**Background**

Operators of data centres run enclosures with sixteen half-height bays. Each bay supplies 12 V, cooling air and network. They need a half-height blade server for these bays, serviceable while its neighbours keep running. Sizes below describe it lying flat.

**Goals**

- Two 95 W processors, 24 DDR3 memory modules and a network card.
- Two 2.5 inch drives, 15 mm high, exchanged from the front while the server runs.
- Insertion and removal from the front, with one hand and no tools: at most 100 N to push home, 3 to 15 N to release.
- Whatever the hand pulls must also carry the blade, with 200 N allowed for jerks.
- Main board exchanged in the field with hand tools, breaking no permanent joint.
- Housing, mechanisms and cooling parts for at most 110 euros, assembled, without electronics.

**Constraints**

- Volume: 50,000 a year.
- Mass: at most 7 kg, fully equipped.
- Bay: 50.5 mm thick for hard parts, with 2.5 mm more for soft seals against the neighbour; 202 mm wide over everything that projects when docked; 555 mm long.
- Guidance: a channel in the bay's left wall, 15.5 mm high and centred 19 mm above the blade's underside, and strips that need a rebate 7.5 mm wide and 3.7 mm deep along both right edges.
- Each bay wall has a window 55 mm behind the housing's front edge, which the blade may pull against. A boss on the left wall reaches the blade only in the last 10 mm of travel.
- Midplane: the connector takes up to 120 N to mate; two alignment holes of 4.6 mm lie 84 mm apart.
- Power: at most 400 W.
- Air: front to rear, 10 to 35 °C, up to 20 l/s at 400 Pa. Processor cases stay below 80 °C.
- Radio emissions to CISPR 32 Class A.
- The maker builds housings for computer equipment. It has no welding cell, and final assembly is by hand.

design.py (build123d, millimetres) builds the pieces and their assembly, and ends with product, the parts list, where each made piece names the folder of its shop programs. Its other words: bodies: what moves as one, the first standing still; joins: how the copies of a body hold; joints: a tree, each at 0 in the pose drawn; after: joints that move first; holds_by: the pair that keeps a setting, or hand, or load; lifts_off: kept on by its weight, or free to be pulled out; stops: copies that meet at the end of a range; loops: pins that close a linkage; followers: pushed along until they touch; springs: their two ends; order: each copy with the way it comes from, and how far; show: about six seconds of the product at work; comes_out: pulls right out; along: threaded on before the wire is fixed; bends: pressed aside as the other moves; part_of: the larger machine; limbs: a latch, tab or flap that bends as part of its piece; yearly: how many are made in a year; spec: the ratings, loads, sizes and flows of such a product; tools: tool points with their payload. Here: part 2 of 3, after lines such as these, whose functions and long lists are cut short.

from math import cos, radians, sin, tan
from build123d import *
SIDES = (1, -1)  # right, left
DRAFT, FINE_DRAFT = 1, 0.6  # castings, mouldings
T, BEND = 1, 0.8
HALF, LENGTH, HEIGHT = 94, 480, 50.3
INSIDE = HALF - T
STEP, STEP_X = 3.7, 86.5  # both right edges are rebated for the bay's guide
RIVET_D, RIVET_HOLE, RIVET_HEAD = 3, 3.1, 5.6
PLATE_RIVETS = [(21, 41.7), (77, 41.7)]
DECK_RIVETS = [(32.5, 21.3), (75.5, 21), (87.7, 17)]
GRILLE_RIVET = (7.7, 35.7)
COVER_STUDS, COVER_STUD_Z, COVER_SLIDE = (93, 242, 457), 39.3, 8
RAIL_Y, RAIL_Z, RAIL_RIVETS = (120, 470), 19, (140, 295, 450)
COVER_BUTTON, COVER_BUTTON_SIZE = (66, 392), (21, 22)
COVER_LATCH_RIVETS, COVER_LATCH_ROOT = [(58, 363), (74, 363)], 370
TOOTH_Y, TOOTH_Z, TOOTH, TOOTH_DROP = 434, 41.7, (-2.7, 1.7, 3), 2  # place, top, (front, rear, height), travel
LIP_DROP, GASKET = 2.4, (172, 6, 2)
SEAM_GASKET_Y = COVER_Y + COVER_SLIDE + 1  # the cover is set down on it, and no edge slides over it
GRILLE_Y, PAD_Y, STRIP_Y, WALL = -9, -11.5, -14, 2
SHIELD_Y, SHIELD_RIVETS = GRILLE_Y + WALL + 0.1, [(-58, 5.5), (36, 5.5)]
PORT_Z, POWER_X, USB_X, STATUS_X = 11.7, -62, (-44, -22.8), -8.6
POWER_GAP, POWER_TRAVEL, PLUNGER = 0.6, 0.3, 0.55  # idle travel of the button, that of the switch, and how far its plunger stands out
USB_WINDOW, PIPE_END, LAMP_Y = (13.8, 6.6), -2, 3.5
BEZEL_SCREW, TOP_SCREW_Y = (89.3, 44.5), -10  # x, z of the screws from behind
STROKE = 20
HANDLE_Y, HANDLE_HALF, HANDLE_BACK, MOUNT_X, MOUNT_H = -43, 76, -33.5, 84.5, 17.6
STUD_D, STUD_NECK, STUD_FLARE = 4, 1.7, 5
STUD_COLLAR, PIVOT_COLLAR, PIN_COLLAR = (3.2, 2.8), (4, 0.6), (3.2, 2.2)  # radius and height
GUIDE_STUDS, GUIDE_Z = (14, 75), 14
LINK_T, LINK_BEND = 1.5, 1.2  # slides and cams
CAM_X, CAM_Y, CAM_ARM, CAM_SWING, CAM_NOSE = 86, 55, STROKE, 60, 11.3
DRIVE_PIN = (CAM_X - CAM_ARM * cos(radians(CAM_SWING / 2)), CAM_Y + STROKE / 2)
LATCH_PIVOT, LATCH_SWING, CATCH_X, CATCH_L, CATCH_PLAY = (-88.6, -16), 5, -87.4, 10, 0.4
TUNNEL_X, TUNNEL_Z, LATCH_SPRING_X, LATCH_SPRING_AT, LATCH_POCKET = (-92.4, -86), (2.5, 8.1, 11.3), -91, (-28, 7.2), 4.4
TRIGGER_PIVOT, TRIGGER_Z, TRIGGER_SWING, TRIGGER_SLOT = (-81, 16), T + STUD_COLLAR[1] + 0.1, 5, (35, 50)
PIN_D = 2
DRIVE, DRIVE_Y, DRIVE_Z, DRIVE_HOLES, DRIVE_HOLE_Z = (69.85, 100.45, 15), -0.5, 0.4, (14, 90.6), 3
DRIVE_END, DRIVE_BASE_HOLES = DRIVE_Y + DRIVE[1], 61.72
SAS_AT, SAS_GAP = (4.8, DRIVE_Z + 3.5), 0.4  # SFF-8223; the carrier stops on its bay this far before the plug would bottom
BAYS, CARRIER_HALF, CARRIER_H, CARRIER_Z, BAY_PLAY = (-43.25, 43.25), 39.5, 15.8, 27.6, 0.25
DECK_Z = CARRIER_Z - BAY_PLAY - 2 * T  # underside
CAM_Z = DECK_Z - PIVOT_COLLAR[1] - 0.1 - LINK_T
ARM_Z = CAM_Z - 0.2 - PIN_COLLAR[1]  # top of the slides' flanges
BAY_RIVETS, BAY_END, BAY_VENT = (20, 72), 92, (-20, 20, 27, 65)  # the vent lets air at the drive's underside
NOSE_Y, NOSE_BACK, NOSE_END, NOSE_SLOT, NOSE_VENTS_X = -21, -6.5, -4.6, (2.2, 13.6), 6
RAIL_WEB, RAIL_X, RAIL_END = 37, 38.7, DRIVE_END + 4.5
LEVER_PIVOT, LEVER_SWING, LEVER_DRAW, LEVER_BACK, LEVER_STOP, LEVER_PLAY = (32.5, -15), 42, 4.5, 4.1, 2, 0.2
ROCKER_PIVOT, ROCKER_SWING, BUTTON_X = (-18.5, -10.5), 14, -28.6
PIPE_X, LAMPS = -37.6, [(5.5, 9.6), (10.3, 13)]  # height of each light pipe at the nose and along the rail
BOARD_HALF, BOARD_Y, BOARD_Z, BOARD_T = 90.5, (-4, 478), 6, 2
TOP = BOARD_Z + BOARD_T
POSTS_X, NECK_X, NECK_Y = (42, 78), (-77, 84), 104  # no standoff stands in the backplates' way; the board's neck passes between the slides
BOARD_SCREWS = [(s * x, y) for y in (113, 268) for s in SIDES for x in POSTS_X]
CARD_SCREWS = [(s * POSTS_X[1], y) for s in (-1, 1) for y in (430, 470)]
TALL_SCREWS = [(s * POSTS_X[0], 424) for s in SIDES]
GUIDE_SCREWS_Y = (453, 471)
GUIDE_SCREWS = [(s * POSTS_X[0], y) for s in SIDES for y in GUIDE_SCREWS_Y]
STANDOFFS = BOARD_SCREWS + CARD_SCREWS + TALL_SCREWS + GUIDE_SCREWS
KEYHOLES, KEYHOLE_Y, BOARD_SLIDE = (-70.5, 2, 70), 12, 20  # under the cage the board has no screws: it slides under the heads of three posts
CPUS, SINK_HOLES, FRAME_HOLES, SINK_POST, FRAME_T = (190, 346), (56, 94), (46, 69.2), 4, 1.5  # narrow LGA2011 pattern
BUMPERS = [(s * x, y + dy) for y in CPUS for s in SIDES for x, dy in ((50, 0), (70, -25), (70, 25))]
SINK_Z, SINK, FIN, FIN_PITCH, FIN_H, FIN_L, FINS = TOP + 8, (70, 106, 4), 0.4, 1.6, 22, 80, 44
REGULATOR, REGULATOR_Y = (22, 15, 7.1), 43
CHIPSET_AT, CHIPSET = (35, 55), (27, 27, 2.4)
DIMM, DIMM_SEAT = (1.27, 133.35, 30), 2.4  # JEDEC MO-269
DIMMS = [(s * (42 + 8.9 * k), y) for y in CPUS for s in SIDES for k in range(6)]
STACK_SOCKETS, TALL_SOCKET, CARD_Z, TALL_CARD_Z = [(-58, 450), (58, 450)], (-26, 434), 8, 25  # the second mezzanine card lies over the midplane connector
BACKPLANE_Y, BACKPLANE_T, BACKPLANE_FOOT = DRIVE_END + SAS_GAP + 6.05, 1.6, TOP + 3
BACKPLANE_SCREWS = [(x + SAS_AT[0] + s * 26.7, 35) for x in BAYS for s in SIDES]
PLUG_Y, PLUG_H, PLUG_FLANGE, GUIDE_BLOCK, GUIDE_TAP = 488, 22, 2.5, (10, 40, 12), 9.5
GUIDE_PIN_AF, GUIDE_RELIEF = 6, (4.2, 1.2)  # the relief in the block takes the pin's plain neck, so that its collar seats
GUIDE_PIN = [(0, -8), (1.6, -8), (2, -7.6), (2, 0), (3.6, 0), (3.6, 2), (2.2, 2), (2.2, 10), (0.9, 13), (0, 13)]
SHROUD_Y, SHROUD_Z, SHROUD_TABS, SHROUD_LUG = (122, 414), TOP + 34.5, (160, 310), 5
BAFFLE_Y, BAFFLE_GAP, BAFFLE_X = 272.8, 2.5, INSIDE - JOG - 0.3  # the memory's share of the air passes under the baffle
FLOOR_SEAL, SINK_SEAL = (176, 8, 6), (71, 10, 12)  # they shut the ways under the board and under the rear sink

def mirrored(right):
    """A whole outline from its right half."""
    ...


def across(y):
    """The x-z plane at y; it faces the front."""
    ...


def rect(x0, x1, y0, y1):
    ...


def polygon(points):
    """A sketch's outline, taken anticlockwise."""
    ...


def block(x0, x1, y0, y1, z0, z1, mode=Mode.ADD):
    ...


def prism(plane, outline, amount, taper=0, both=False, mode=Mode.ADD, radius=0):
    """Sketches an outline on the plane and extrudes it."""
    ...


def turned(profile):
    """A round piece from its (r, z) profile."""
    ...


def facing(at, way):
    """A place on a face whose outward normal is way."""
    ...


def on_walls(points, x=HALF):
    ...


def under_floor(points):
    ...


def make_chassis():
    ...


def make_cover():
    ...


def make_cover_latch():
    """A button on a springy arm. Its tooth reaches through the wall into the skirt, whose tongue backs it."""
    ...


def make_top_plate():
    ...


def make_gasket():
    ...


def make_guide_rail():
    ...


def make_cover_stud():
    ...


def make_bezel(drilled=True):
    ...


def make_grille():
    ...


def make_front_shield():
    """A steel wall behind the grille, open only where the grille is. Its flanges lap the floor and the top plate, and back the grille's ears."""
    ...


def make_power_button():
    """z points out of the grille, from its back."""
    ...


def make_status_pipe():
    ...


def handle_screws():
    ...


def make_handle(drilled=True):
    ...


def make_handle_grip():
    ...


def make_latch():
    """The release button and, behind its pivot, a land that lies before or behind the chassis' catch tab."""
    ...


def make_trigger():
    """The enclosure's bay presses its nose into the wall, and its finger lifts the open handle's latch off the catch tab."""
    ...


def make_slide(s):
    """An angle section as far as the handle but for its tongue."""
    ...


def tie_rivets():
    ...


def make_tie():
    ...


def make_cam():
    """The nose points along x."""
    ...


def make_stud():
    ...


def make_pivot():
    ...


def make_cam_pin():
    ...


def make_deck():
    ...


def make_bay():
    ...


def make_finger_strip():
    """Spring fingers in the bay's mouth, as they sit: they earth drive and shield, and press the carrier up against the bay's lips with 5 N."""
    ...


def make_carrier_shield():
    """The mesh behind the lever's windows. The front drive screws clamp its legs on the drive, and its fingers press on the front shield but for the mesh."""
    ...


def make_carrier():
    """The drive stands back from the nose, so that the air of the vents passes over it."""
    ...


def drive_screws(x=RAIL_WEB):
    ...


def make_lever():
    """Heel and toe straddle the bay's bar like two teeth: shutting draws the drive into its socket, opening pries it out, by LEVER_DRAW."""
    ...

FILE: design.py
def make_drive_button():
    """A rocker: pressing its pad draws its hook off the lever's barb."""
    (px, py), mid, stop = ROCKER_PIVOT, CARRIER_H / 2, NOSE_BACK - 0.03
    face, swing = NOSE_Y + 0.7, radians(ROCKER_SWING)
    heel = py + (stop - py - 7 * sin(swing)) / cos(swing)  # meets the nose's back wall when pressed
    with BuildPart() as button:
        outline = [(-33, face), (-20.9, face), (-20.9, -18.7), (-18.4, -18.7), (-17.6, -17.8), (-17.6, -17.2), (-20.4, -17.2), (-20.4, -13), (-16.4, -12.8),
                   (-15.8, -9.2), (px + 5, -8.4), (px + 5, stop), (px - 7, heel), (px - 7, heel - 1.8), (-22.6, -10.4), (-22.6, face + 2), (-33, face + 2)]
        prism(Plane.XY.offset(mid), outline, mid - NOSE_SLOT[0] - 0.35, FINE_DRAFT, both=True)
        prism(across(face + 0.5), rect(BUTTON_X - 4.3, BUTTON_X + 4.3, mid - 4.2, mid + 4.2), 1.2)
        with Locations(facing((BUTTON_X, NOSE_Y, mid), (0, -1, 0))):
            Cone(3.2, 2.6, 0.6)
            Cone(1.2, 2.2, 1, mode=Mode.SUBTRACT)
        with Locations(facing((BUTTON_X, face + 2.6, mid), (0, 1, 0))):
            Cone(1.45, 1.3, 1.6)
        with Locations((px, py, mid)):
            Hole(PIN_D / 2 + 0.1, mid)
    return button.part

def make_light_pipe():
    with BuildPart() as pipe:
        with BuildSketch(Plane.YZ.offset(PIPE_X)):
            for front, rear in LAMPS:
                run = [(NOSE_Y + 0.1, front), (-15, front), (-6, rear), (RAIL_END - 0.2, rear)]
                polygon([(y, z - 1) for y, z in run] + [(y, z + 1) for y, z in run[::-1]])
            with Locations(*[(y, (LAMPS[0][1] + LAMPS[1][1]) / 2) for y in (0, 45, 88)]):
                Rectangle(2, 2)
        extrude(amount=0.6, both=True)
    return pipe.part


TORSION = dict(wire=0.5, r=2, pitch=0.6, wrap=3 * 360 + 135, z=10.2)
TORSION["legs"] = (12, (NOSE_BACK - LEVER_PIVOT[1] - TORSION["wire"] / 2) / sin(radians(45)) - TORSION["r"])


def torsion_ends():
    """Root and tip of each leg, about the lever's pivot."""
    r, (a, b), z = TORSION["r"], TORSION["legs"], TORSION["z"]
    root = Vector(r, 0, z + TORSION["pitch"] * TORSION["wrap"] / 360).rotate(Axis.Z, 45)
    return (Vector(0, -r, z), Vector(-a, -r, z)), (root, root + Vector(b, 0).rotate(Axis.Z, 135))


def make_lever_spring():
    r, wire, legs = TORSION["r"], TORSION["wire"], torsion_ends()
    with BuildPart() as spring:
        with BuildSketch(Plane.XY.offset(legs[0][0].Z - wire / 2 - 0.01)):
            Circle(r + wire / 2 + 0.01)
            Circle(r - wire / 2 - 0.01, mode=Mode.SUBTRACT)
        extrude(amount=legs[1][0].Z - legs[0][0].Z + wire + 0.02)
        for root, tip in legs:
            with Locations(facing((root + tip) / 2, tip - root)):
                Cylinder(wire / 2, (tip - root).length)
    return spring.part


COILS = {  # wire, outside, active coils, free and fitted length
    "Button spring": (0.45, 4, 8, 16.3, 11.8),
    "Latch spring": (0.5, 4, 3.5, 7.1, 5),
    "Power spring": (0.35, 5.6, 5, 13, 8.8),
    "Sink spring": (1.2, 8, 4, 14.2, 10),
}


def make_coil(name):
    wire, outer, _, _, fitted = COILS[name]
    return turned(rect(outer / 2 - wire, outer / 2, 0, fitted))


# ---------------------------------------------------------------- boards and cooling

def corners(size):
    return [(a * size[0] / 2, b * size[1] / 2) for a in SIDES for b in SIDES]


KEYHOLE_SLOT = [(-3.2, BOARD_Y[0]), (-1.8, BOARD_Y[0] + 3), (-1.8, KEYHOLE_Y + 2), (1.8, KEYHOLE_Y + 2), (1.8, BOARD_Y[0] + 3), (3.2, BOARD_Y[0])]
BOARD_OUTLINE = [(NECK_X[0], NECK_Y), (NECK_X[0], BOARD_Y[0]), *[(x + a, b) for x in KEYHOLES for a, b in KEYHOLE_SLOT], (NECK_X[1], BOARD_Y[0]), (NECK_X[1], NECK_Y),
                 *mirrored([(BOARD_HALF, NECK_Y), (BOARD_HALF, BOARD_Y[1])])]
BACKPLANE_OUTLINE = mirrored([(12, 0), (12, 13), (84, 13), (84, 33)])


def make_system_board():
    with BuildPart() as board:
        prism(Plane.XY, BOARD_OUTLINE, BOARD_T, radius=1)
        with Locations(*STANDOFFS):
            Hole(3.2 / 2)
        for pattern, d in ((SINK_HOLES, 6.4), (FRAME_HOLES, 3.2)):
            with Locations(*[(0, y) for y in CPUS]), Locations(*corners(pattern)):
                Hole(d / 2)
        with Locations(*[(x + s * 6.57, GRILLE_Y + 10.59) for x in USB_X for s in SIDES]):
            Hole(2.3 / 2)  # legs of the USB shells
    return board.part


def make_backplane():
    with BuildPart() as board:
        prism(Plane.XY, BACKPLANE_OUTLINE, BACKPLANE_T, radius=1)
        with Locations(*[(x, z - BACKPLANE_FOOT) for x, z in BACKPLANE_SCREWS]):
            Hole(3.2 / 2)
    return board.part


def make_insulator():
    with BuildPart() as sheet:
        prism(Plane.XY, rect(-84, 84, TRIGGER_PIVOT[1] + 5, BOARD_Y[1]), 0.5, radius=2)
        with Locations(*STANDOFFS):
            Hole(6 / 2)
    return sheet.part


def make_heat_sink():
    w, l, base = SINK
    with BuildPart() as sink:
        block(-w / 2, w / 2, -l / 2, l / 2, 0, base)
        with Locations((0, 0, base + FIN_H / 2)), GridLocations(FIN_PITCH, 0, FINS, 1):
            Box(FIN, FIN_L, FIN_H)
        with Locations(*corners(SINK_HOLES)):
            Hole(5.3 / 2, base)
    return sink.part


CHIP_SINK = dict(side=32, base=2, fin=1.2, pitch=4.4, height=10)


def make_chip_sink():
    side, base, fin, pitch, height = CHIP_SINK.values()
    with BuildPart() as sink:
        with BuildSketch(Plane.XZ):
            polygon(rect(-side / 2, side / 2, 0, base))
            with Locations((0, height / 2)), GridLocations(pitch, 0, 8, 1):
                Rectangle(fin, height)
        extrude(amount=side / 2, both=True)
    return sink.part


def make_thermal_pad():
    with BuildPart() as pad:
        prism(Plane.XY, rect(-10, 10, -7, 7), 1.2, radius=0.5)
    return pad.part


def make_shroud():
    """Two walls part the sinks' lane from the memory's, which a baffle throttles."""
    (y0, y1), t, lane = SHROUD_Y, 1.8, SINK[0] / 2 + 1
    under, deep = Plane.XY.offset(SHROUD_Z), SHROUD_Z - TOP
    with BuildPart() as shroud:
        prism(under, rect(-BAFFLE_X, BAFFLE_X, y0, y1), t, radius=3)
        for y in (*SHROUD_TABS, BAFFLE_Y):
            prism(Plane.XY.offset(SHROUD_Z + t), rect(-BAFFLE_X, STEP_X - 1.3, y - 0.7, y + 0.7), HEIGHT - T - 0.3 - SHROUD_Z - t, FINE_DRAFT)  # dam
        for s in SIDES:
            prism(under, rect(s * lane, s * (lane + t), CPUS[0] - SINK[1] / 2 - 2, y1 - 4), 1 - deep, FINE_DRAFT)
            prism(under, rect(s * (lane + 0.5), s * BAFFLE_X, BAFFLE_Y - t / 2, BAFFLE_Y + t / 2), BAFFLE_GAP - deep, FINE_DRAFT)
            way = COVER_STUDS[1] + COVER_SLIDE  # the cover's middle studs come down here
            block(s * BOARD_HALF, s * HALF, way - 4, way + 4, SHROUD_Z, SHROUD_Z + t, Mode.SUBTRACT)
            for y in SHROUD_TABS:  # lugs that drop into the walls' notches
                block(s * BOARD_HALF, s * (INSIDE - 0.4), y - 6, y + 6, SHROUD_Z, SHROUD_Z + t)
                prism(under, rect(s * (INSIDE - 0.4 - t), s * (INSIDE - 0.4), y - 6, y + 6), -SHROUD_LUG, FINE_DRAFT)
    return shroud.part


def make_seal(size):
    w, l, h = size
    with BuildPart() as seal:
        prism(Plane.XY, rect(-w / 2, w / 2, -l / 2, l / 2), h, radius=0.5)
    return seal.part


def make_guide_block():
    """Carries a guide pin. Its screws pass the connector's flange and the board, into two standoffs of the chassis."""
    w, l, h = GUIDE_BLOCK
    with BuildPart() as guide:
        block(-w / 2, w / 2, PLUG_Y - l, PLUG_Y, -h / 2, h / 2)
        with Locations(*[(0, y) for y in GUIDE_SCREWS_Y]):
            Hole(3.4 / 2)
        with Locations(facing((0, PLUG_Y, 0), (0, 1, 0))):
            Hole(GUIDE_RELIEF[0] / 2, GUIDE_RELIEF[1])
            Hole(4 / 2, GUIDE_TAP)
            Hole(3.3 / 2, GUIDE_TAP + 2)
    return guide.part


def make_guide_pin():
    with BuildPart() as pin:
        add(turned(GUIDE_PIN))
        with BuildSketch():
            RegularPolygon(GUIDE_PIN_AF / 2, 6, major_radius=False)
        extrude(amount=GUIDE_PIN[-1][1], both=True, mode=Mode.INTERSECT)
    return pin.part


# ---------------------------------------------------------------- bought parts

def make_screw(d, length, head, high, sunk=False):
    top = [(head / 2, 0), (d / 2, (d - head) / 2)] if sunk else [(head * 0.25, high), (head / 2, high * 0.4), (head / 2, 0), (d / 2, 0)]
    with BuildPart() as screw:
        add(turned([(0, top[0][1]), *top, (d / 2, 0.3 - length), (d / 2 - 0.3, -length), (0, -length)]))
        with BuildSketch(Plane.XY.offset(top[0][1])):
            RegularPolygon(d / 3, 6, major_radius=False)
        extrude(amount=-d / 3, mode=Mode.SUBTRACT)
    return screw.part


def make_rivet(grip):
    """Countersunk blind rivet, as set."""
    r, depth = RIVET_D / 2, (RIVET_HEAD - RIVET_D) / 2 * tan(radians(30))
    return turned([(0.8, 0), (RIVET_HEAD / 2, 0), (r, -depth), (r, -grip), (2.1, -grip), (2.1, -grip - 0.8), (1.4, -grip - 1.3), (0, -grip - 1.3), (0, -1.2), (0.8, -1.2)])


def make_clip():
    with BuildPart() as clip:
        Cylinder(3.5, 0.6, align=(Align.CENTER, Align.CENTER, Align.MIN))
        Hole(1.6)
        block(0, 4, -1.35, 1.35, 0, 0.6, Mode.SUBTRACT)
    return clip.part


def make_pin(length):
    return turned([(0, 0), (0.8, 0), (PIN_D / 2, 0.2), (PIN_D / 2, length - 0.2), (0.8, length), (0, length)])


def make_standoff():
    return turned(rect(1.5, 2.1, 0, BOARD_Z))


def make_clinch_nut():
    return turned([(1.5, -0.9), (2.1, -0.9), (2.1, 0), (3.15, 0), (3.15, 1.5), (1.5, 1.5)])


def make_keyhole_post():
    neck = BOARD_Z + BOARD_T + 0.15
    return turned([(0, 0), (2.1, 0), (2.1, T), (3.5, T), (3.5, BOARD_Z - 1), (2.7, BOARD_Z), (1.5, BOARD_Z), (1.5, neck), (2.3, neck), (3, neck + 0.5), (3, neck + 1.2), (0, neck + 1.2)])


def make_bumper():
    return turned([(0, 0), (5, 0), (4, T + 0.5 - BOARD_Z), (0, T + 0.5 - BOARD_Z)])


def make_spacer(length):
    with BuildPart() as spacer:
        with BuildSketch():
            RegularPolygon(2.5, 6, major_radius=False)
        extrude(amount=length)
        add(turned(rect(0, 1.5, -6, 0)))
        with Locations((0, 0, length)):
            Hole(1.5, 7)
    return spacer.part


def make_drive():
    (w, l, h), (x, z) = DRIVE, SAS_AT
    with BuildPart() as drive:
        prism(Plane.XY.offset(DRIVE_Z), rect(-w / 2, w / 2, DRIVE_Y, DRIVE_END), h, radius=1)
        block(x - 21.5, x + 21.5, DRIVE_END - 5, DRIVE_END, DRIVE_Z, z + 3, Mode.SUBTRACT)
        block(x - 17, x + 17, DRIVE_END - 5, DRIVE_END - 0.4, z - 0.6, z + 0.6)
        with Locations(*drive_screws(w / 2), *[facing((s * DRIVE_BASE_HOLES / 2, DRIVE_END - y, DRIVE_Z), (0, 0, -1)) for s in SIDES for y in DRIVE_HOLES]):
            Hole(1.5, 4)
    return drive.part


def make_drive_socket():
    """SFF-8482 receptacle, in the carrier's coordinates."""
    (x, z), nose = SAS_AT, DRIVE_END - 5 + SAS_GAP
    with BuildPart() as socket:
        prism(across(nose + 1), rect(x - 21, x + 21, z - 2.6, z + 2.6), nose + 1 - BACKPLANE_Y)
        prism(across(nose + 1), rect(x - 20, x + 20, z - 1.6, z + 1.6), 1, 0)
        block(x - 17.1, x + 17.1, nose, nose + 5, z - 0.65, z + 0.65, Mode.SUBTRACT)
        prism(across(nose), rect(x - 18, x + 18, z - 1.55, z + 1.55), -0.9, 45, mode=Mode.SUBTRACT)
    return socket.part


def make_edge_socket():
    with BuildPart() as socket:
        block(-15, 15, -3.7, 3.7, 0, 11)
        block(-12.1, 12.1, -BACKPLANE_T / 2 - 0.03, BACKPLANE_T / 2 + 0.03, BACKPLANE_FOOT - TOP, 11, Mode.SUBTRACT)
    return socket.part


def make_usb_socket():
    """USB type A: a mouth of 12.5 x 5.12."""
    z = PORT_Z - TOP
    with BuildPart() as socket:
        block(-6.6, 6.6, 0, 14, z - 2.9, z + 2.9)
        block(-6.6, 6.6, 5, 14, 0, z)
        block(-USB_WINDOW[0] / 2, USB_WINDOW[0] / 2, 1.8, 4, z - 1, z + 1)  # spring tabs, which touch the front shield
        block(-6.25, 6.25, 0, 9, z - 2.56, z + 2.56, Mode.SUBTRACT)
        block(-5.55, 5.55, 0.6, 9, z + 0.1, z + 1.94)
    return socket.part

def make_switch():
    with BuildPart() as switch:
        block(-3.6, 3.6, 0, 4, 0, 7.2)
        with Locations(facing((0, 0, PORT_Z - TOP), (0, -1, 0))):
            Hole(1.8, 1.5 + POWER_TRAVEL)
    return switch.part


def make_status_lamp():
    with BuildPart() as lamp:
        block(-2.3, 2.3, -2.3, 2.3, 0, 6)
        with Locations(facing((0, -2.3, PORT_Z - TOP), (0, -1, 0))):
            add(turned([(0, 0), (1.5, 0), (1.5, 1.8), (1.1, 2.6), (0, 2.9)]))
    return lamp.part


def make_cpu_socket():
    with BuildPart() as socket:
        block(-29, 29, -30, 30, 0, 6)
        block(-22.6, 22.6, -26.35, 26.35, 3, 6, Mode.SUBTRACT)
        with Locations(*corners(FRAME_HOLES)):  # ears of the load plate's frame
            Box(7, 10, FRAME_T, align=(Align.CENTER, Align.CENTER, Align.MIN))
            Hole(3.2 / 2)
    return socket.part

def make_processor():
    with BuildPart() as cpu:
        block(-22.5, 22.5, -26.25, 26.25, 3, 4.5)
        prism(Plane.XY.offset(4.5), rect(-19, 19, -21, 21), SINK_Z - TOP - 4.5, radius=2)
    return cpu.part


def make_backplate():
    with BuildPart() as plate:
        prism(Plane.XY, rect(-34, 34, -53, 53), -2.2, radius=5)
        block(-12, 12, -15, 15, -3, 0, Mode.SUBTRACT)
        with Locations(*corners(SINK_HOLES)):
            Cylinder(3, SINK_POST, align=(Align.CENTER, Align.CENTER, Align.MIN))
            Hole(2)
        with Locations(*corners(FRAME_HOLES)):
            Hole(1.5)
    return plate.part


SINK_SCREW = SINK_Z + SINK[2] + COILS["Sink spring"][4] - BOARD_Z - SINK_POST  # length of the shoulder
SINK_CLIP = 1.5  # a clip this far up the shoulder keeps screw and spring on the sink


def make_sink_screw():
    with BuildPart() as screw:
        groove = [(2.5, SINK_CLIP), (1.6, SINK_CLIP), (1.6, SINK_CLIP + 0.65), (2.5, SINK_CLIP + 0.65)]
        add(turned([(0, -5), (1.4, -5), (2, -4.4), (2, 0), (2.5, 0), *groove, (2.5, SINK_SCREW), (4.3, SINK_SCREW), (4.3, SINK_SCREW + 2.5), (0, SINK_SCREW + 2.5)]))
        with BuildSketch(Plane.XY.offset(SINK_SCREW + 2.5)):
            RegularPolygon(1.5, 6, major_radius=False)
        extrude(amount=-2, mode=Mode.SUBTRACT)
    return screw.part


def make_package(size):
    with BuildPart() as package:
        Box(*size, align=(Align.CENTER, Align.CENTER, Align.MIN))
    return package.part


def make_dimm():
    t, l, h = DIMM
    with BuildPart() as dimm:
        block(-t / 2, t / 2, -l / 2, l / 2, 0, h)
        block(-1.9, 1.9, 5 - l / 2, l / 2 - 5, 7, h - 2)
        for s in SIDES:
            block(-t, t, s * (l / 2 - 2), s * l / 2, 15.8, 18.8, Mode.SUBTRACT)
    return dimm.part


def make_dimm_socket():
    t, l, _ = DIMM
    notch = DIMM_SEAT + 15.9
    with BuildPart() as socket:
        block(-3.2, 3.2, -l / 2 - 4, l / 2 + 4, 0, 6)
        block(-t / 2 - 0.03, t / 2 + 0.03, -l / 2 - 0.1, l / 2 + 0.1, DIMM_SEAT, 6, Mode.SUBTRACT)
        for s in SIDES:  # end latches
            latch = [(0.1, 5), (1.6, 5), (1.6, notch + 2), (3.5, notch + 6), (2, notch + 6), (-0.6, notch + 1), (-0.6, notch), (0.1, notch)]
            prism(Plane.YZ, [(s * (l / 2 + y), z) for y, z in latch], 2.2, both=True)
    return socket.part


def make_stack_socket(card):
    """For a card that lies so far above the board."""
    with BuildPart() as socket:
        block(-7, 7, -17, 17, 0, card - 3)
        block(-5, 5, -15, 15, card - 6, card, Mode.SUBTRACT)
    return socket.part


def make_network_card():
    x, y = STACK_SOCKETS[0]
    with BuildPart() as card:
        prism(Plane.XY.offset(CARD_Z), rect(x - 32, x + 10, y - 26, y + 26), 1.6, radius=1)
        block(x - 4.95, x + 4.95, y - 14.95, y + 14.95, CARD_Z - 6, CARD_Z)
        block(x - 22, x + 2, y - 12, y + 12, CARD_Z + 1.6, 13)
        with Locations((x - 10, y, 17)), GridLocations(4.6, 0, 6, 1):
            Box(1, 24, 8)
        with Locations(*CARD_SCREWS[:2]):
            Hole(1.6)
    return card.part


def make_midplane_plug():
    """Earth makes first, then power and signals, and the two sense contacts last."""
    half = POSTS_X[0] + GUIDE_BLOCK[0] / 2
    with BuildPart() as plug:
        block(-34, 34, 452, PLUG_Y, 0, PLUG_H)
        block(-32, 32, PLUG_Y - 9, PLUG_Y, 2, PLUG_H - 2, Mode.SUBTRACT)
        for s in SIDES:
            block(s * 34, s * half, PLUG_Y - GUIDE_BLOCK[1], BOARD_Y[1], 0, PLUG_FLANGE)
            for k, length in enumerate((4, 5.5, 5.5, 5.5, 5.5, 7, 7)):
                block(s * (4 * k + 1.25), s * (4 * k + 2.75), PLUG_Y - 9, PLUG_Y - 9 + length, 3.5, PLUG_H - 3.5)
        with Locations(*GUIDE_SCREWS):
            Hole(3.4 / 2)
    return plug.part


if __name__ == "__main__":
    FRONT, REAR, DOWN, RIGHT, LEFT = (0, -1, 0), (0, 1, 0), (0, 0, -1), (1, 0, 0), (-1, 0, 0)
    carriers = [Pos(x, 0, CARRIER_Z) for x in BAYS]
    cpus = [Pos(0, y) for y in CPUS]
    posts = [cpu * Pos(x, y) for cpu in cpus for x, y in corners(SINK_HOLES)]
    regulators = [cpu * Pos(0, s * REGULATOR_Y, TOP) for cpu in cpus for s in (-1, 1)]
    guides, pivots = on_walls([(y, GUIDE_Z) for y in GUIDE_STUDS]), [Pos(s * CAM_X, CAM_Y, DECK_Z + T) for s in SIDES]
    groove = lambda collar: T + collar[1] + STUD_NECK + 0.62
    clips = [Plane((s * (HALF - groove(STUD_COLLAR)), y, GUIDE_Z), mouth, (s, 0, 0)).location for s in SIDES for y, mouth in zip(GUIDE_STUDS, (REAR, FRONT))]
    clips += [pivot * Pos(0, 0, -groove(PIVOT_COLLAR)) * Rot(0, 0, 90 + 90 * s) for s, pivot in zip(SIDES, pivots)]
    clips += [under_floor([TRIGGER_PIVOT])[0] * Pos(0, 0, -groove(STUD_COLLAR))]
    clips += [post * Pos(0, 0, BOARD_Z + SINK_POST + SINK_CLIP + 0.02) * Rot(0, 0, 90 + 90 * s) for post, s in zip(posts, (1, 1, -1, -1) * 2)]
    rivets = on_walls(PLATE_RIVETS) + on_walls(DECK_RIVETS) + [Pos(x, y, CARRIER_Z - BAY_PLAY) for x in BAYS for y in BAY_RIVETS]
    rivets += [facing((-HALF - T, y, RAIL_Z), LEFT) for y in RAIL_RIVETS] + under_floor(SHIELD_RIVETS)
    screws = [Pos(x, y, TOP) for x, y in BOARD_SCREWS]
    screws += [facing((x, BACKPLANE_Y + BACKPLANE_T, z), REAR) for x, z in BACKPLANE_SCREWS]
    screws += [Pos(x, y, TOP + CARD_Z + (1.6 if x < 0 else 0)) for x, y in CARD_SCREWS] + [Pos(x, y, TOP + TALL_CARD_Z) for x, y in TALL_SCREWS]
    blocks = [Pos(s * POSTS_X[0], 0, TOP + PLUG_FLANGE + GUIDE_BLOCK[2] / 2) for s in SIDES]

    def copies(piece, places):
        return [place * piece for place in places]

    assembly = Compound(children=[
        Pos() * make_chassis(),  # Chassis-1
        Pos() * make_guide_rail(),  # Guide rail-1
        Pos() * make_top_plate(),  # Top plate-1
        *copies(make_gasket(), [Pos(-3, 4, HEIGHT), Pos(-3, SEAM_GASKET_Y, HEIGHT - LIP_DROP)]),  # Gasket
        Pos() * make_cover(),  # Cover-1
        Pos() * make_cover_latch(),  # Cover latch-1
        *copies(make_cover_stud(), on_walls([(y, COVER_STUD_Z) for y in COVER_STUDS])),  # Cover stud
        *copies(make_rivet(2 * T), rivets),  # Rivet
        *copies(make_rivet(2 * T + WALL + 0.15), on_walls([GRILLE_RIVET])),  # Long rivet
        *copies(make_rivet(T + WALL), [Pos(x, y, HEIGHT) for x, y in COVER_LATCH_RIVETS]),  # Latch rivet
        Pos() * make_grille(),  # Grille-1
        Pos() * make_front_shield(),  # Front shield-1
        Pos() * make_bezel(),  # Bezel-1
        *copies(make_screw(2.5, 12, 5, 2.1), [facing((s * BEZEL_SCREW[0], SHIELD_Y + T, BEZEL_SCREW[1]), REAR) for s in SIDES]),  # Bezel screw
        Pos(0, TOP_SCREW_Y, HEIGHT - 0.05) * make_screw(2.5, 5, 5.6, 0, True),  # Top screw-1
        facing((POWER_X, GRILLE_Y + WALL, PORT_Z), FRONT) * make_power_button(),  # Power button-1
        facing((POWER_X, 0, PORT_Z), FRONT) * make_coil("Power spring"),  # Power spring-1
        facing((STATUS_X, GRILLE_Y + WALL, PORT_Z), FRONT) * make_status_pipe(),  # Status pipe-1
        Pos() * make_handle(),  # Handle-1
        Pos() * make_handle_grip(),  # Handle grip-1
        *copies(make_screw(3, 8, 6.72, 0, True), handle_screws()),  # Handle screw
        Pos() * make_latch(),  # Release latch-1
        Pos(*LATCH_PIVOT, 0.2) * make_pin(10),  # Latch pin-1
        facing((LATCH_SPRING_X, *LATCH_SPRING_AT), RIGHT) * make_coil("Latch spring"),  # Latch spring-1
        Pos(0, 0, TRIGGER_Z) * make_trigger(),  # Trigger-1
        Pos() * make_slide(1),  # Right slide-1
        Pos() * make_slide(-1),  # Left slide-1
        *copies(make_cam(), [Pos(s * CAM_X, CAM_Y, CAM_Z + LINK_T / 2) * Rot(0, 90 - 90 * s, 0) for s in SIDES]),  # Cam lever
        Pos() * make_tie(),  # Tie-1
        *copies(make_rivet(2 * LINK_T), tie_rivets()),  # Tie rivet
        *copies(make_stud(), guides + under_floor([TRIGGER_PIVOT])),  # Stud
        *copies(make_pivot(), pivots),  # Pivot
        *copies(make_cam_pin(), [facing((s * DRIVE_PIN[0], DRIVE_PIN[1], ARM_Z - T), DOWN) for s in SIDES]),  # Cam pin
        *copies(make_clip(), clips),  # E-clip
        Pos() * make_deck(),  # Deck-1
        *copies(make_clinch_nut(), [facing((x, BACKPLANE_Y - T, z), FRONT) for x, z in BACKPLANE_SCREWS]),  # Clinch nut
        *copies(make_bay(), carriers),  # Bay
        *copies(make_finger_strip(), carriers),  # Finger strip
        *copies(make_carrier(), carriers),  # Carrier
        *copies(make_carrier_shield(), carriers),  # Carrier shield
        *copies(make_lever(), carriers),  # Carrier lever
        *copies(make_drive_button(), carriers),  # Carrier button
        *copies(make_pin(16), [c * Pos(*at, CARRIER_H / 2 - 8) for c in carriers for at in (LEVER_PIVOT, ROCKER_PIVOT)]),  # Carrier pin
        *copies(make_lever_spring(), [c * Pos(*LEVER_PIVOT) for c in carriers]),  # Lever spring
        *copies(make_coil("Button spring"), [c * facing((BUTTON_X, NOSE_BACK, CARRIER_H / 2), FRONT) for c in carriers]),  # Button spring
        *copies(make_light_pipe(), carriers),  # Light pipe
        *copies(make_drive(), carriers),  # Drive
        *copies(make_screw(3, 5, 5.7, 1.65), [c * place for c in carriers for place in drive_screws()]),  # Drive screw
        Pos(0, BACKPLANE_Y + BACKPLANE_T, BACKPLANE_FOOT) * Rot(90, 0, 0) * make_backplane(),  # Backplane-1
        *copies(make_drive_socket(), carriers),  # Drive socket
        *copies(make_standoff(), [Pos(x, y) for x, y in STANDOFFS]),  # Standoff
        *copies(make_keyhole_post(), [Pos(x, KEYHOLE_Y) for x in KEYHOLES]),  # Keyhole post
        Pos(0, 0, T) * make_insulator(),  # Insulator-1
        Pos(-3, BAFFLE_Y + 2, T + 0.5) * make_seal(FLOOR_SEAL),  # Floor seal-1
        Pos(0, CPUS[1] - (SINK[1] + SINK_SEAL[1]) / 2, TOP) * make_seal(SINK_SEAL),  # Sink seal-1
        *copies(make_bumper(), [Pos(x, y, BOARD_Z) for x, y in BUMPERS]),  # Bumper
        Pos(0, 0, BOARD_Z) * make_system_board(),  # System board-1
        *copies(make_screw(3, 6, 5.6, 2.4), screws),  # Board screw
        *copies(make_spacer(CARD_Z), [Pos(x, y, TOP) for x, y in CARD_SCREWS]),  # Spacer
        *copies(make_spacer(TALL_CARD_Z), [Pos(x, y, TOP) for x, y in TALL_SCREWS]),  # Tall spacer
        Pos(0, BACKPLANE_Y + BACKPLANE_T / 2, TOP) * make_edge_socket(),  # Backplane socket-1
        *copies(make_usb_socket(), [Pos(x, GRILLE_Y + 0.3, TOP) for x in USB_X]),  # USB socket
        Pos(POWER_X, 0, TOP) * make_switch(),  # Power switch-1
        facing((POWER_X, 1.5, PORT_Z), FRONT) * turned(rect(0, 1.75, 0, 1.5 + PLUNGER)),  # Switch plunger-1
        Pos(STATUS_X, LAMP_Y, TOP) * make_status_lamp(),  # Status lamp-1
        *copies(make_cpu_socket(), [cpu * Pos(0, 0, TOP) for cpu in cpus]),  # Processor socket
        *copies(make_processor(), [cpu * Pos(0, 0, TOP) for cpu in cpus]),  # Processor
        *copies(make_backplate(), [cpu * Pos(0, 0, BOARD_Z) for cpu in cpus]),  # Backplate
        *copies(make_screw(3, 6, 5.6, 2.4), [cpu * Pos(x, y, TOP + FRAME_T) for cpu in cpus for x, y in corners(FRAME_HOLES)]),  # Socket screw
        *copies(make_package(REGULATOR), regulators[0::2]),  # Core regulator
        *copies(make_package(REGULATOR), regulators[1::2]),  # Memory regulator
        *copies(make_thermal_pad(), [place * Pos(0, 0, REGULATOR[2]) for place in regulators]),  # Thermal pad
        *copies(make_heat_sink(), [cpu * Pos(0, 0, SINK_Z) for cpu in cpus]),  # Heat sink
        *copies(make_coil("Sink spring"), [post * Pos(0, 0, SINK_Z + SINK[2]) for post in posts]),  # Sink spring
        *copies(make_sink_screw(), [post * Pos(0, 0, BOARD_Z + SINK_POST) for post in posts]),  # Sink screw
        Pos(*CHIPSET_AT, TOP) * make_package(CHIPSET),  # Chipset-1
        Pos(*CHIPSET_AT, TOP + CHIPSET[2]) * make_chip_sink(),  # Chipset sink-1
        *copies(make_dimm_socket(), [Pos(x, y, TOP) for x, y in DIMMS]),  # Memory socket
        *copies(make_dimm(), [Pos(x, y, TOP + DIMM_SEAT) for x, y in DIMMS]),  # Memory module
        *copies(make_stack_socket(CARD_Z), [Pos(x, y, TOP) for x, y in STACK_SOCKETS]),  # Card socket
        Pos(*TALL_SOCKET, TOP) * make_stack_socket(TALL_CARD_Z),  # Tall socket-1
        Pos(0, 0, TOP) * make_network_card(),  # Network card-1
        Pos(0, 0, TOP) * make_midplane_plug(),  # Midplane connector-1
        *copies(make_guide_block(), blocks),  # Guide block
        *copies(make_guide_pin(), [place * facing((0, PLUG_Y, 0), REAR) for place in blocks]),  # Guide pin
        *copies(make_screw(3, 20, 5.6, 2.4), [Pos(x, y, TOP + PLUG_FLANGE + GUIDE_BLOCK[2]) for x, y in GUIDE_SCREWS]),  # Guide screw
        Pos() * make_shroud(),  # Air shroud-1
    ])


# ---------------------------------------------------------------- product

def each(name, numbers):
    return [f"{name}-{n}" for n in (range(1, numbers + 1) if isinstance(numbers, int) else numbers)]


def made(name, material, finish, **more):
    return {name: {"folder": name.lower().replace(" ", "_"), "material": material, "finish": finish, **more}}


def bought(name, what, finish=None, **more):
    return {name: {"bought": what, **({"finish": finish} if finish else {}), **more}}


def thread(male, d, start, end):
    return {"male": male, "d": d, "pitch": {2.5: 0.45, 3: 0.5, 4: 0.7}[d], "from": list(start), "to": list(end)}


def put(names, way=None, travel=60, **more):
    return {"put": [names] if isinstance(names, str) else names, **({"from": way, "travel": travel} if way else {}), **more}


SHEET, GREY, BLACK = "galvanised steel DX51D", "#8d8f8e paint", "#2b2c2e plastic"
STRIP = "structural steel S355"  # cold-forming strip S355MC
SPRING_STRIP = "stainless spring steel 301"
X, Y, Z, NX, NY, NZ = [1, 0, 0], [0, 1, 0], [0, 0, 1], [-1, 0, 0], [0, -1, 0], [0, 0, -1]
pieces = {
    **made("Chassis", SHEET, "zinc steel"), **made("Cover", SHEET, "zinc steel"), **made("Top plate", SHEET, "zinc steel"),
    **made("Guide rail", SHEET, "zinc steel"), **made("Deck", SHEET, "zinc steel"), **made("Bay", SHEET, "zinc steel"),
    **made("Front shield", SHEET, "zinc steel"), **made("Trigger", STRIP, "zinc steel"),
    **made("Carrier shield", SPRING_STRIP, "stainless steel", flexible=True), **made("Finger strip", SPRING_STRIP, "stainless steel", flexible=True),
    **made("Guide block", "aluminium 6061-T6", "aluminium", threads=[thread(False, 4, (0, PLUG_Y - GUIDE_RELIEF[1], 0), (0, PLUG_Y - GUIDE_TAP, 0))]),
    **made("Right slide", STRIP, "zinc steel"), **made("Left slide", STRIP, "zinc steel"), **made("Tie", STRIP, "zinc steel"),
    **made("Cam lever", "case-hardening steel 16MnCr5", "zinc steel"),
    **{name: piece for stud in ("Stud", "Pivot", "Cam pin", "Cover stud") for name, piece in made(stud, "cold-heading steel C10C", "zinc steel", set=True).items()},
    **made("Guide pin", "cold-heading steel C10C", "nickel", threads=[thread(True, 4, (0, 0, -1), (0, 0, -8))]),
    **made("Bezel", "zinc", GREY), **made("Handle", "zinc", GREY), **made("Release latch", "zinc", GREY), **made("Carrier lever", "zinc", "#92908b paint"),
    **made("Grille", "PC-ABS V0", BLACK), **made("Handle grip", "PC-ABS", BLACK), **made("Air shroud", "PC-ABS V0", BLACK),
    **made("Carrier", "PC-ABS V0", "#45474b plastic"), **made("Carrier button", "acetal (POM)", "#45474b plastic"),

    **made("Power button", "PC V0", BLACK), **made("Cover latch", "PC-ABS V0", "#6f93c4 plastic"),
    **made("Status pipe", "PC", "clear"), **made("Light pipe", "PC", "clear"),
    **made("Gasket", "foam", "#b5ad9a fabric"),  # nickel-plated fabric on foam
    **made("Insulator", "PC V0", "black plastic"), **made("Thermal pad", "silicone", "grey rubber"),
    **made("Floor seal", "foam", "black rubber"), **made("Sink seal", "foam", "black rubber"),
    **made("Heat sink", "copper", "copper"), **made("Chipset sink", "aluminium 6063-T6", "black anodised aluminium"),
    **made("Lever spring", "spring steel", "steel", flexible=True),
    **{name: piece for coil in COILS for name, piece in made(coil, "spring steel", "steel").items()},
    **made("System board", "FR4", "green"), **made("Backplane", "FR4", "green"),
    **bought("Rivet", "blind rivet 3 x 6, countersunk, ISO 15980", "zinc steel", material="steel", grams=0.3, set=True),

    **bought("Tie rivet", "blind rivet 3 x 8, countersunk, ISO 15980", "zinc steel", material="steel", grams=0.4, set=True),
    **bought("Long rivet", "blind rivet 3 x 8, countersunk, ISO 15978", "aluminium", material="aluminium", grams=0.2, set=True),  # soft, for the plastics
    **bought("Latch rivet", "blind rivet 3 x 6, countersunk, ISO 15978", "aluminium", material="aluminium", grams=0.2, set=True),
    **bought("Bezel screw", "ISO7045 M2.5x12"), **bought("Top screw", "ISO10642 M2.5x5", "blackened steel"),
    **bought("Handle screw", "ISO10642 M3x8"),  # with a locking patch
    **bought("Drive screw", "ISO7380 M3x5"), **bought("Board screw", "ISO7045 M3x6"), **bought("Standoff", "STANDOFF M3x6"),
    **bought("Socket screw", "ISO7045 M3x6"), **bought("Guide screw", "ISO7045 M3x20"), **bought("E-clip", "DIN6799 3.2"), **bought("Clinch nut", "CLINCH M3"),
    **bought("Keyhole post", "self-clinching keyhole standoff, 5 high, for a board of 2", "steel", material="stainless steel 303", grams=1.7),
    **bought("Bumper", "self-adhesive bumper 10 x 4.5, hard polyurethane", "black rubber", material="TPU", grams=0.35),
    **bought("Latch pin", "coiled spring pin 2 x 10, ISO 8750", "steel", material="spring steel", grams=0.2),  # drawn solid
    **bought("Carrier pin", "hinge pin 2 x 16, one end knurled to 2.2", "steel", material="steel", grams=0.4),  # drawn plain
    **{key: piece for name, high in (("Spacer", CARD_Z), ("Tall spacer", TALL_CARD_Z)) for key, piece in bought(
        name, f"hexagon spacer M3 x {high}, male and female", "nickel", material="brass", grams=0.17 * high,
        threads=[thread(True, 3, (0, 0, 0), (0, 0, -6)), thread(False, 3, (0, 0, high), (0, 0, high - 7))]).items()},
    **bought("Sink screw", "captive shoulder screw M4, 5 x 20, with a clip groove", "nickel", material="steel", grams=4.5, threads=[thread(True, 4, (0, 0, 0), (0, 0, -5))]),
    **bought("Backplate", "LGA2011 narrow backplate with M4 posts, insulated", "steel", material="steel", grams=110,
             threads=[thread(False, 4, (x, y, SINK_POST), (x, y, -2.2)) for x, y in corners(SINK_HOLES)] + [thread(False, 3, (x, y, 0), (x, y, -2.2)) for x, y in corners(FRAME_HOLES)]),
    **bought("Drive", "2.5 inch SAS drive 15 mm, 7 W", "#3a3c3e paint", material="aluminium", grams=210,
             threads=[thread(False, 3, p.position, (p * Pos(0, 0, -4)).position) for p in drive_screws(DRIVE[0] / 2)]),
    **bought("Drive socket", "SAS receptacle SFF-8482, vertical", "black plastic", grams=3),
    **bought("Backplane socket", "card edge socket, 2 x 22 at 1.0", "black plastic", grams=3),
    **bought("USB socket", "USB type A socket, right angle, with panel springs", "steel", inside="black plastic", grams=2),
    **bought("Power switch", "tactile switch 6 x 6, right angle, 1.6 N", "black plastic", grams=0.4),
    **bought("Switch plunger", "tactile switch 6 x 6, right angle, 1.6 N", "black plastic", grams=0.1),  # the moving part of the same switch
    **bought("Status lamp", "LED 3 mm blue, in a right-angle holder", "black plastic", grams=0.3),
    **bought("Processor socket", "LGA2011 socket with frame and load plate", "steel", grams=70),  # the load plate and its levers, which latch the processor, are not drawn
    **bought("Processor", "processor LGA2011, 95 W", "nickel", grams=45),  # the grease between lid and sink is not drawn
    **bought("Core regulator", "step-down power module 22 x 15, 90 A, 6 W loss", "black plastic", grams=8),
    **bought("Memory regulator", "step-down power module 22 x 15, 30 A, 3 W loss", "black plastic", grams=7),
    **bought("Chipset", "platform controller BGA 27 x 27, 6 W", "black plastic", grams=4),
    **bought("Memory socket", "DDR3 socket, 240 contacts, with end latches", "black plastic", grams=9),
    **bought("Memory module", "DDR3 registered DIMM 16 GB, 3 W", "#1f5a36 plastic", grams=20),
    **bought("Card socket", "mezzanine stacking socket, 200 contacts", "#cdbb90 plastic", grams=4),
    **bought("Tall socket", "mezzanine stacking socket, 200 contacts, 25 stack height", "#cdbb90 plastic", grams=14),
    **bought("Network card", "network daughter card, 2 x 10 Gb, 8 W", "#1f5a36 plastic", grams=45),
    **bought("Midplane connector", "backplane connector, signal and power 50 A, sequenced, right angle, with flanges", "black plastic", grams=70),
}

RIVETS_AT = {"plate": (1, 2, 3, 4), "deck": range(5, 11), "bays": range(11, 15), "rail": (15, 16, 17), "shield": (18, 19)}
SOLDERED = ["Backplane socket-1", *each("USB socket", 2), *each("Processor socket", 2), *each("Core regulator", 2), *each("Memory regulator", 2),
            "Chipset-1", *each("Memory socket", 24), *each("Card socket", 2), "Tall socket-1", "Midplane connector-1", "Power switch-1", "Status lamp-1"]
STUCK_UNDER = ["Floor seal-1", *each("Bumper", len(BUMPERS))]
SLIDES = {1: "Right slide-1", 2: "Left slide-1"}
MID = CARRIER_Z + CARRIER_H / 2

product = {
    "name": "Half-height blade server", "yearly": 50000, "pieces": pieces, "part_of": "blade enclosure",
    "bodies": {
        "frame": ["Chassis-1"],
        "handle": ["Handle-1", "Handle grip-1", *each("Handle screw", 2), "Latch pin-1", *SLIDES.values(), *each("Cam pin", 2), "Tie-1", *each("Tie rivet", 4), "Latch spring-1"],
        "latch": ["Release latch-1"], "trigger": ["Trigger-1"], "right cam": ["Cam lever-1"], "left cam": ["Cam lever-2"],
        "cover": ["Cover-1", "Cover latch-1", *each("Cover stud", 6), *each("Latch rivet", 2)],
        "power button": ["Power button-1"], "plunger": ["Switch plunger-1"]},
    "joins": [
        *[[name, "Chassis-1", "press"] for name in each("Standoff", len(STANDOFFS)) + each("Keyhole post", 3)],
        *[[name, "Chassis-1", "stake"] for name in each("Stud", 5)],
        *[join for n, slide in SLIDES.items() for join in ([f"Cam pin-{n}", slide, "stake"], [f"Pivot-{n}", "Deck-1", "stake"], [f"Finger strip-{n}", f"Bay-{n}", "glue"])],
        *[[name, "Deck-1", "press"] for name in each("Clinch nut", 4)],
        *[[name, "System board-1", "glue"] for name in [*STUCK_UNDER, "Sink seal-1"]],
        *[[name, "Cover-1", "stake"] for name in each("Cover stud", 6)],
        *[[name, "Top plate-1", "glue"] for name in each("Gasket", 2)],
        *[[name, "System board-1", "solder"] for name in SOLDERED],
        *[[f"Drive socket-{n}", "Backplane-1", "solder"] for n in (1, 2)],
        *[[f"Memory module-{n}", f"Memory socket-{n}", "snap"] for n in range(1, 25)],
        *[[f"Thermal pad-{n}", f"Heat sink-{(n + 1) // 2}", "glue"] for n in range(1, 5)],
        ["Insulator-1", "Chassis-1", "glue"], ["Chipset sink-1", "Chipset-1", "glue"], ["Status pipe-1", "Grille-1", "glue"],
        ["Handle grip-1", "Handle-1", "glue"], ["Latch pin-1", "Handle-1", "press"]],
    "limbs": [{"name": "cover latch", "of": "Cover latch-1", "box": [[50, COVER_LATCH_ROOT, 37], [HALF, TOOTH_Y + 5, HEIGHT + 1]],
               "at": [COVER_BUTTON[0], COVER_LATCH_ROOT, HEIGHT - T - WALL / 2], "axis": NX, "range": [0, TOOTH_DROP / radians(TOOTH_Y - COVER_LATCH_ROOT)]}],
    "joints": [
        {"name": "handle", "type": "slide", "on": "frame", "moves": "handle", "at": [0, 0, GUIDE_Z], "axis": NY, "range": [0, STROKE],
         "after": {"release": LATCH_SWING}, "holds_by": ["Release latch-1", "Chassis-1"]},
        {"name": "release", "type": "hinge", "on": "handle", "moves": "latch", "at": [*LATCH_PIVOT, 5], "axis": Z, "range": [0, LATCH_SWING]},
        {"name": "trigger", "type": "hinge", "on": "frame", "moves": "trigger", "at": [*TRIGGER_PIVOT, TRIGGER_Z], "axis": NZ, "range": [0, TRIGGER_SWING], "holds_by": "load"},
        *[{"name": cam, "type": "hinge", "on": "frame", "moves": cam, "at": [s * CAM_X, CAM_Y, CAM_Z], "axis": [0, 0, s], "range": [0, CAM_SWING]}
          for s, cam in zip(SIDES, ("right cam", "left cam"))],
        {"name": "cover", "type": "slide", "on": "frame", "moves": "cover", "at": [0, COVER_STUDS[1], COVER_STUD_Z], "axis": Y, "range": [0, COVER_SLIDE],
         "after": {"cover latch": TOOTH_DROP / radians(TOOTH_Y - COVER_LATCH_ROOT)}, "holds_by": ["Cover latch-1", "Chassis-1"],
         "lifts_off": True},  # its studs hold it down as far as the end of the slide, and only there it lifts off
        *[{"name": body, "type": "slide", "on": "frame", "moves": body, "at": [POWER_X, GRILLE_Y, PORT_Z], "axis": Y, "range": [0, travel]}
          for body, travel in (("power button", POWER_GAP + POWER_TRAVEL), ("plunger", POWER_TRAVEL))]],
    "stops": [{"joint": "handle", "at": at, "between": ["Right slide-1", "Stud-1"]} for at in (0, STROKE)]
             + [{"joint": "release", "at": at, "between": ["Release latch-1", "Handle-1"]} for at in (0, LATCH_SWING)]
             + [{"joint": "cover", "at": at, "between": ["Cover stud-1", "Chassis-1"]} for at in (0, COVER_SLIDE)]
             + [{"joint": "trigger", "at": at, "between": ["Trigger-1", other]} for at, other in ((0, "Chassis-1"), (TRIGGER_SWING, "Release latch-1"))],
    "loops": [{"between": [cam, "handle"], "at": [s * DRIVE_PIN[0], DRIVE_PIN[1], CAM_Z], "axis": Z, "type": "slot",
               "along": [s * (DRIVE_PIN[0] - CAM_X), DRIVE_PIN[1] - CAM_Y, 0]} for s, cam in zip(SIDES, ("right cam", "left cam"))],
    "followers": [{"joint": "plunger", "between": ["Switch plunger-1", "Power button-1"], "toward": -1}],
    "springs": [{"copy": "Latch spring-1", "from": ["latch", [LATCH_SPRING_X, *LATCH_SPRING_AT]], "to": ["handle", [TUNNEL_X[1], *LATCH_SPRING_AT]]},
                {"copy": "Power spring-1", "from": ["frame", [POWER_X, 0, PORT_Z]], "to": ["power button", [POWER_X, -COILS["Power spring"][4], PORT_Z]]}],
    "bends": [],
    "order": [
        put("Chassis-1"), put(each("Standoff", len(STANDOFFS)), NZ, 15), put([*each("Keyhole post", 3), "Stud-5"], Z), put("Insulator-1", Z),
        put(each("Stud", 2), NX, 12), put(each("Stud", (3, 4)), X, 12),
        put("Guide rail-1", NX, 15), put(each("Rivet", RIVETS_AT["rail"]), NX, 15),
        put("Trigger-1", Z, turn={"at": [*TRIGGER_PIVOT, TRIGGER_Z], "axis": NZ, "angle": 9}), put("E-clip-7", NX, 6),
        *[step for n, slide in SLIDES.items() for step in (
            {"group": slide[:-2], "steps": [put(slide), put(f"Cam pin-{n}", Z, 12), put(f"Cam lever-{n}", Z, 12)]},
            put("@" + slide[:-2], path=[[(-8, 8)[n - 1], 0, 0], [0, 0, 50]]), put(f"E-clip-{2 * n - 1}", NY, 20), put(f"E-clip-{2 * n}", Y, 32))],
        put("Tie-1", Z, 40), put(each("Tie rivet", 4), Z, 40),
        {"group": "cage", "steps": [
            put("Deck-1"), put(each("Pivot", 2), NZ, 12), put(each("Clinch nut", 4), NY, 10), put(each("Bay", 2), Z, 25), put(each("Rivet", RIVETS_AT["bays"]), Z, 25),
            put(each("Finger strip", 2), Z, 25)]},
        put("@cage", path=[[0, 0, 4.4], [0, -11, 0], [0, 0, 50]]), put("E-clip-5", X, 15), put("E-clip-6", NX, 15),
        put(each("Rivet", (5, 6, 7)), X, 15), put(each("Rivet", (8, 9, 10)), NX, 15),  # with the slides drawn out
        put("Top plate-1", Z, 20), put(each("Rivet", (1, 2)), X, 15), put(each("Rivet", (3, 4)), NX, 15), put(each("Gasket", 2), Z, 10),
        {"group": "front", "steps": [
            put("Grille-1"), put("Bezel-1", NY, 45), put("Top screw-1", Z, 10), put("Front shield-1", Y, 30), put(each("Bezel screw", 2), Y, 30),
            put(["Power button-1", "Status pipe-1"], Y, 25), put("Power spring-1", Y, 25)]},
        put("@front", NY), put("Long rivet-1", X, 15), put("Long rivet-2", NX, 15), put(each("Rivet", RIVETS_AT["shield"]), NZ, 15),
        {"group": "handle", "steps": [put("Handle-1"), put("Handle grip-1", Z, 30)]},
        put("@handle", NY), put("Handle screw-1", NX, 15), put("Handle screw-2", X, 15),
        {"group": "button", "steps": [put("Release latch-1"), put("Latch spring-1", X, 10)]},
        put("@button", NY, 70, turn={"at": [*LATCH_PIVOT, 5], "axis": Z, "angle": LATCH_SWING}), put("Latch pin-1", NZ, 15),
        {"group": "board", "steps": [
            put("System board-1"), put([*SOLDERED, "Switch plunger-1"], Z, 30), put(each("Backplate", 2), NZ, 15), put(each("Socket screw", 8), Z, 15),
            put(STUCK_UNDER, NZ, 15), put(["Chipset sink-1", "Sink seal-1"], Z, 20)]},
        put("@board", path=[[0, BOARD_SLIDE, 0], [0, 0, 2.5], [0, 95, 0], [0, 0, 60]]),  # after the last rivet; it comes out the same way
        put(each("Board screw", 8) + each("Spacer", 4) + each("Tall spacer", 2), Z),
        put(each("Guide block", 2), Z), put(each("Guide screw", 4), Z), put(each("Guide pin", 2), Y, 15),
        {"group": "backplane", "steps": [put("Backplane-1"), put(each("Drive socket", 2), NY, 15)]},
        put("@backplane", path=[[0, 0, 9], [0, 5, 0], [0, 0, 40]]), put(each("Board screw", range(9, 13)), Y, 7),
        put(each("Processor", 2), Z), put(each("Memory module", 24), Z),
        *[step for n in (1, 2) for four in [range(4 * n - 3, 4 * n + 1)] for step in (
            {"group": f"sink {n}", "steps": [
                put(f"Heat sink-{n}"), put(each("Thermal pad", (2 * n - 1, 2 * n)), NZ, 10), put(each("Sink spring", four), Z, 30), put(each("Sink screw", four), Z, 30),
                put(each("E-clip", [k + 7 for k in four[:2]]), X, 15), put(each("E-clip", [k + 7 for k in four[2:]]), NX, 15)]},
            put(f"@sink {n}", Z))],
        put("Network card-1", Z), put(each("Board screw", range(13, 19)), Z), put("Air shroud-1", Z),
        {"group": "cover", "steps": [
            put("Cover-1"), put(each("Cover stud", 3), NX, 10), put(each("Cover stud", (4, 5, 6)), X, 10),
            put("Cover latch-1", path=[[0, 0, -1.2], [-1.5, 0, 0], [0, 0, -25]]), put(each("Latch rivet", 2), Z, 10)]},
        put("@cover", path=[[0, COVER_SLIDE, 0], [0, 0, 30]])],
    "show": [
        {"move": {"release": LATCH_SWING}, "seconds": 0.3}, {"move": {"handle": STROKE}, "seconds": 0.7}, {"move": {"release": 0}, "seconds": 0.2},
        {"move": {"trigger": TRIGGER_SWING, "release": LATCH_SWING - 1}, "seconds": 0.3}, {"move": {"handle": 0}, "seconds": 0.7},
        {"move": {"trigger": 0, "release": 0}, "seconds": 0.2}, {"move": {"button 1": ROCKER_SWING}, "seconds": 0.3},
        {"move": {"lever 1": LEVER_SWING, "drive 1": LEVER_DRAW}, "seconds": 0.5}, {"move": {"drive 1": 100}, "seconds": 0.9},
        {"move": {"drive 1": LEVER_DRAW}, "seconds": 0.9}, {"move": {"lever 1": 0, "drive 1": 0}, "seconds": 0.5},
        {"move": {"button 1": 0, "power button": POWER_GAP + POWER_TRAVEL}, "seconds": 0.3}, {"light": True, "move": {"power button": 0}, "seconds": 0.8}],
    "spec": {
        "size": [200.5, 544, 52.4], "volts": 12, "watts": 360, "grams": 6200,
        "mates": [["Drive-1", "drive 2.5"]],
        "swap": {"pull": NY, "grip": "Handle-1", "release": "release", "tools": False},
        "air": {"in": NY, "watts": 360, "rise": 18, "inlet": 35, "m_s": 3},
        "loads": [{"on": "Handle-1", "newtons": 200, "way": NY, "at": [0, HANDLE_Y + 5, 3]}]},
}
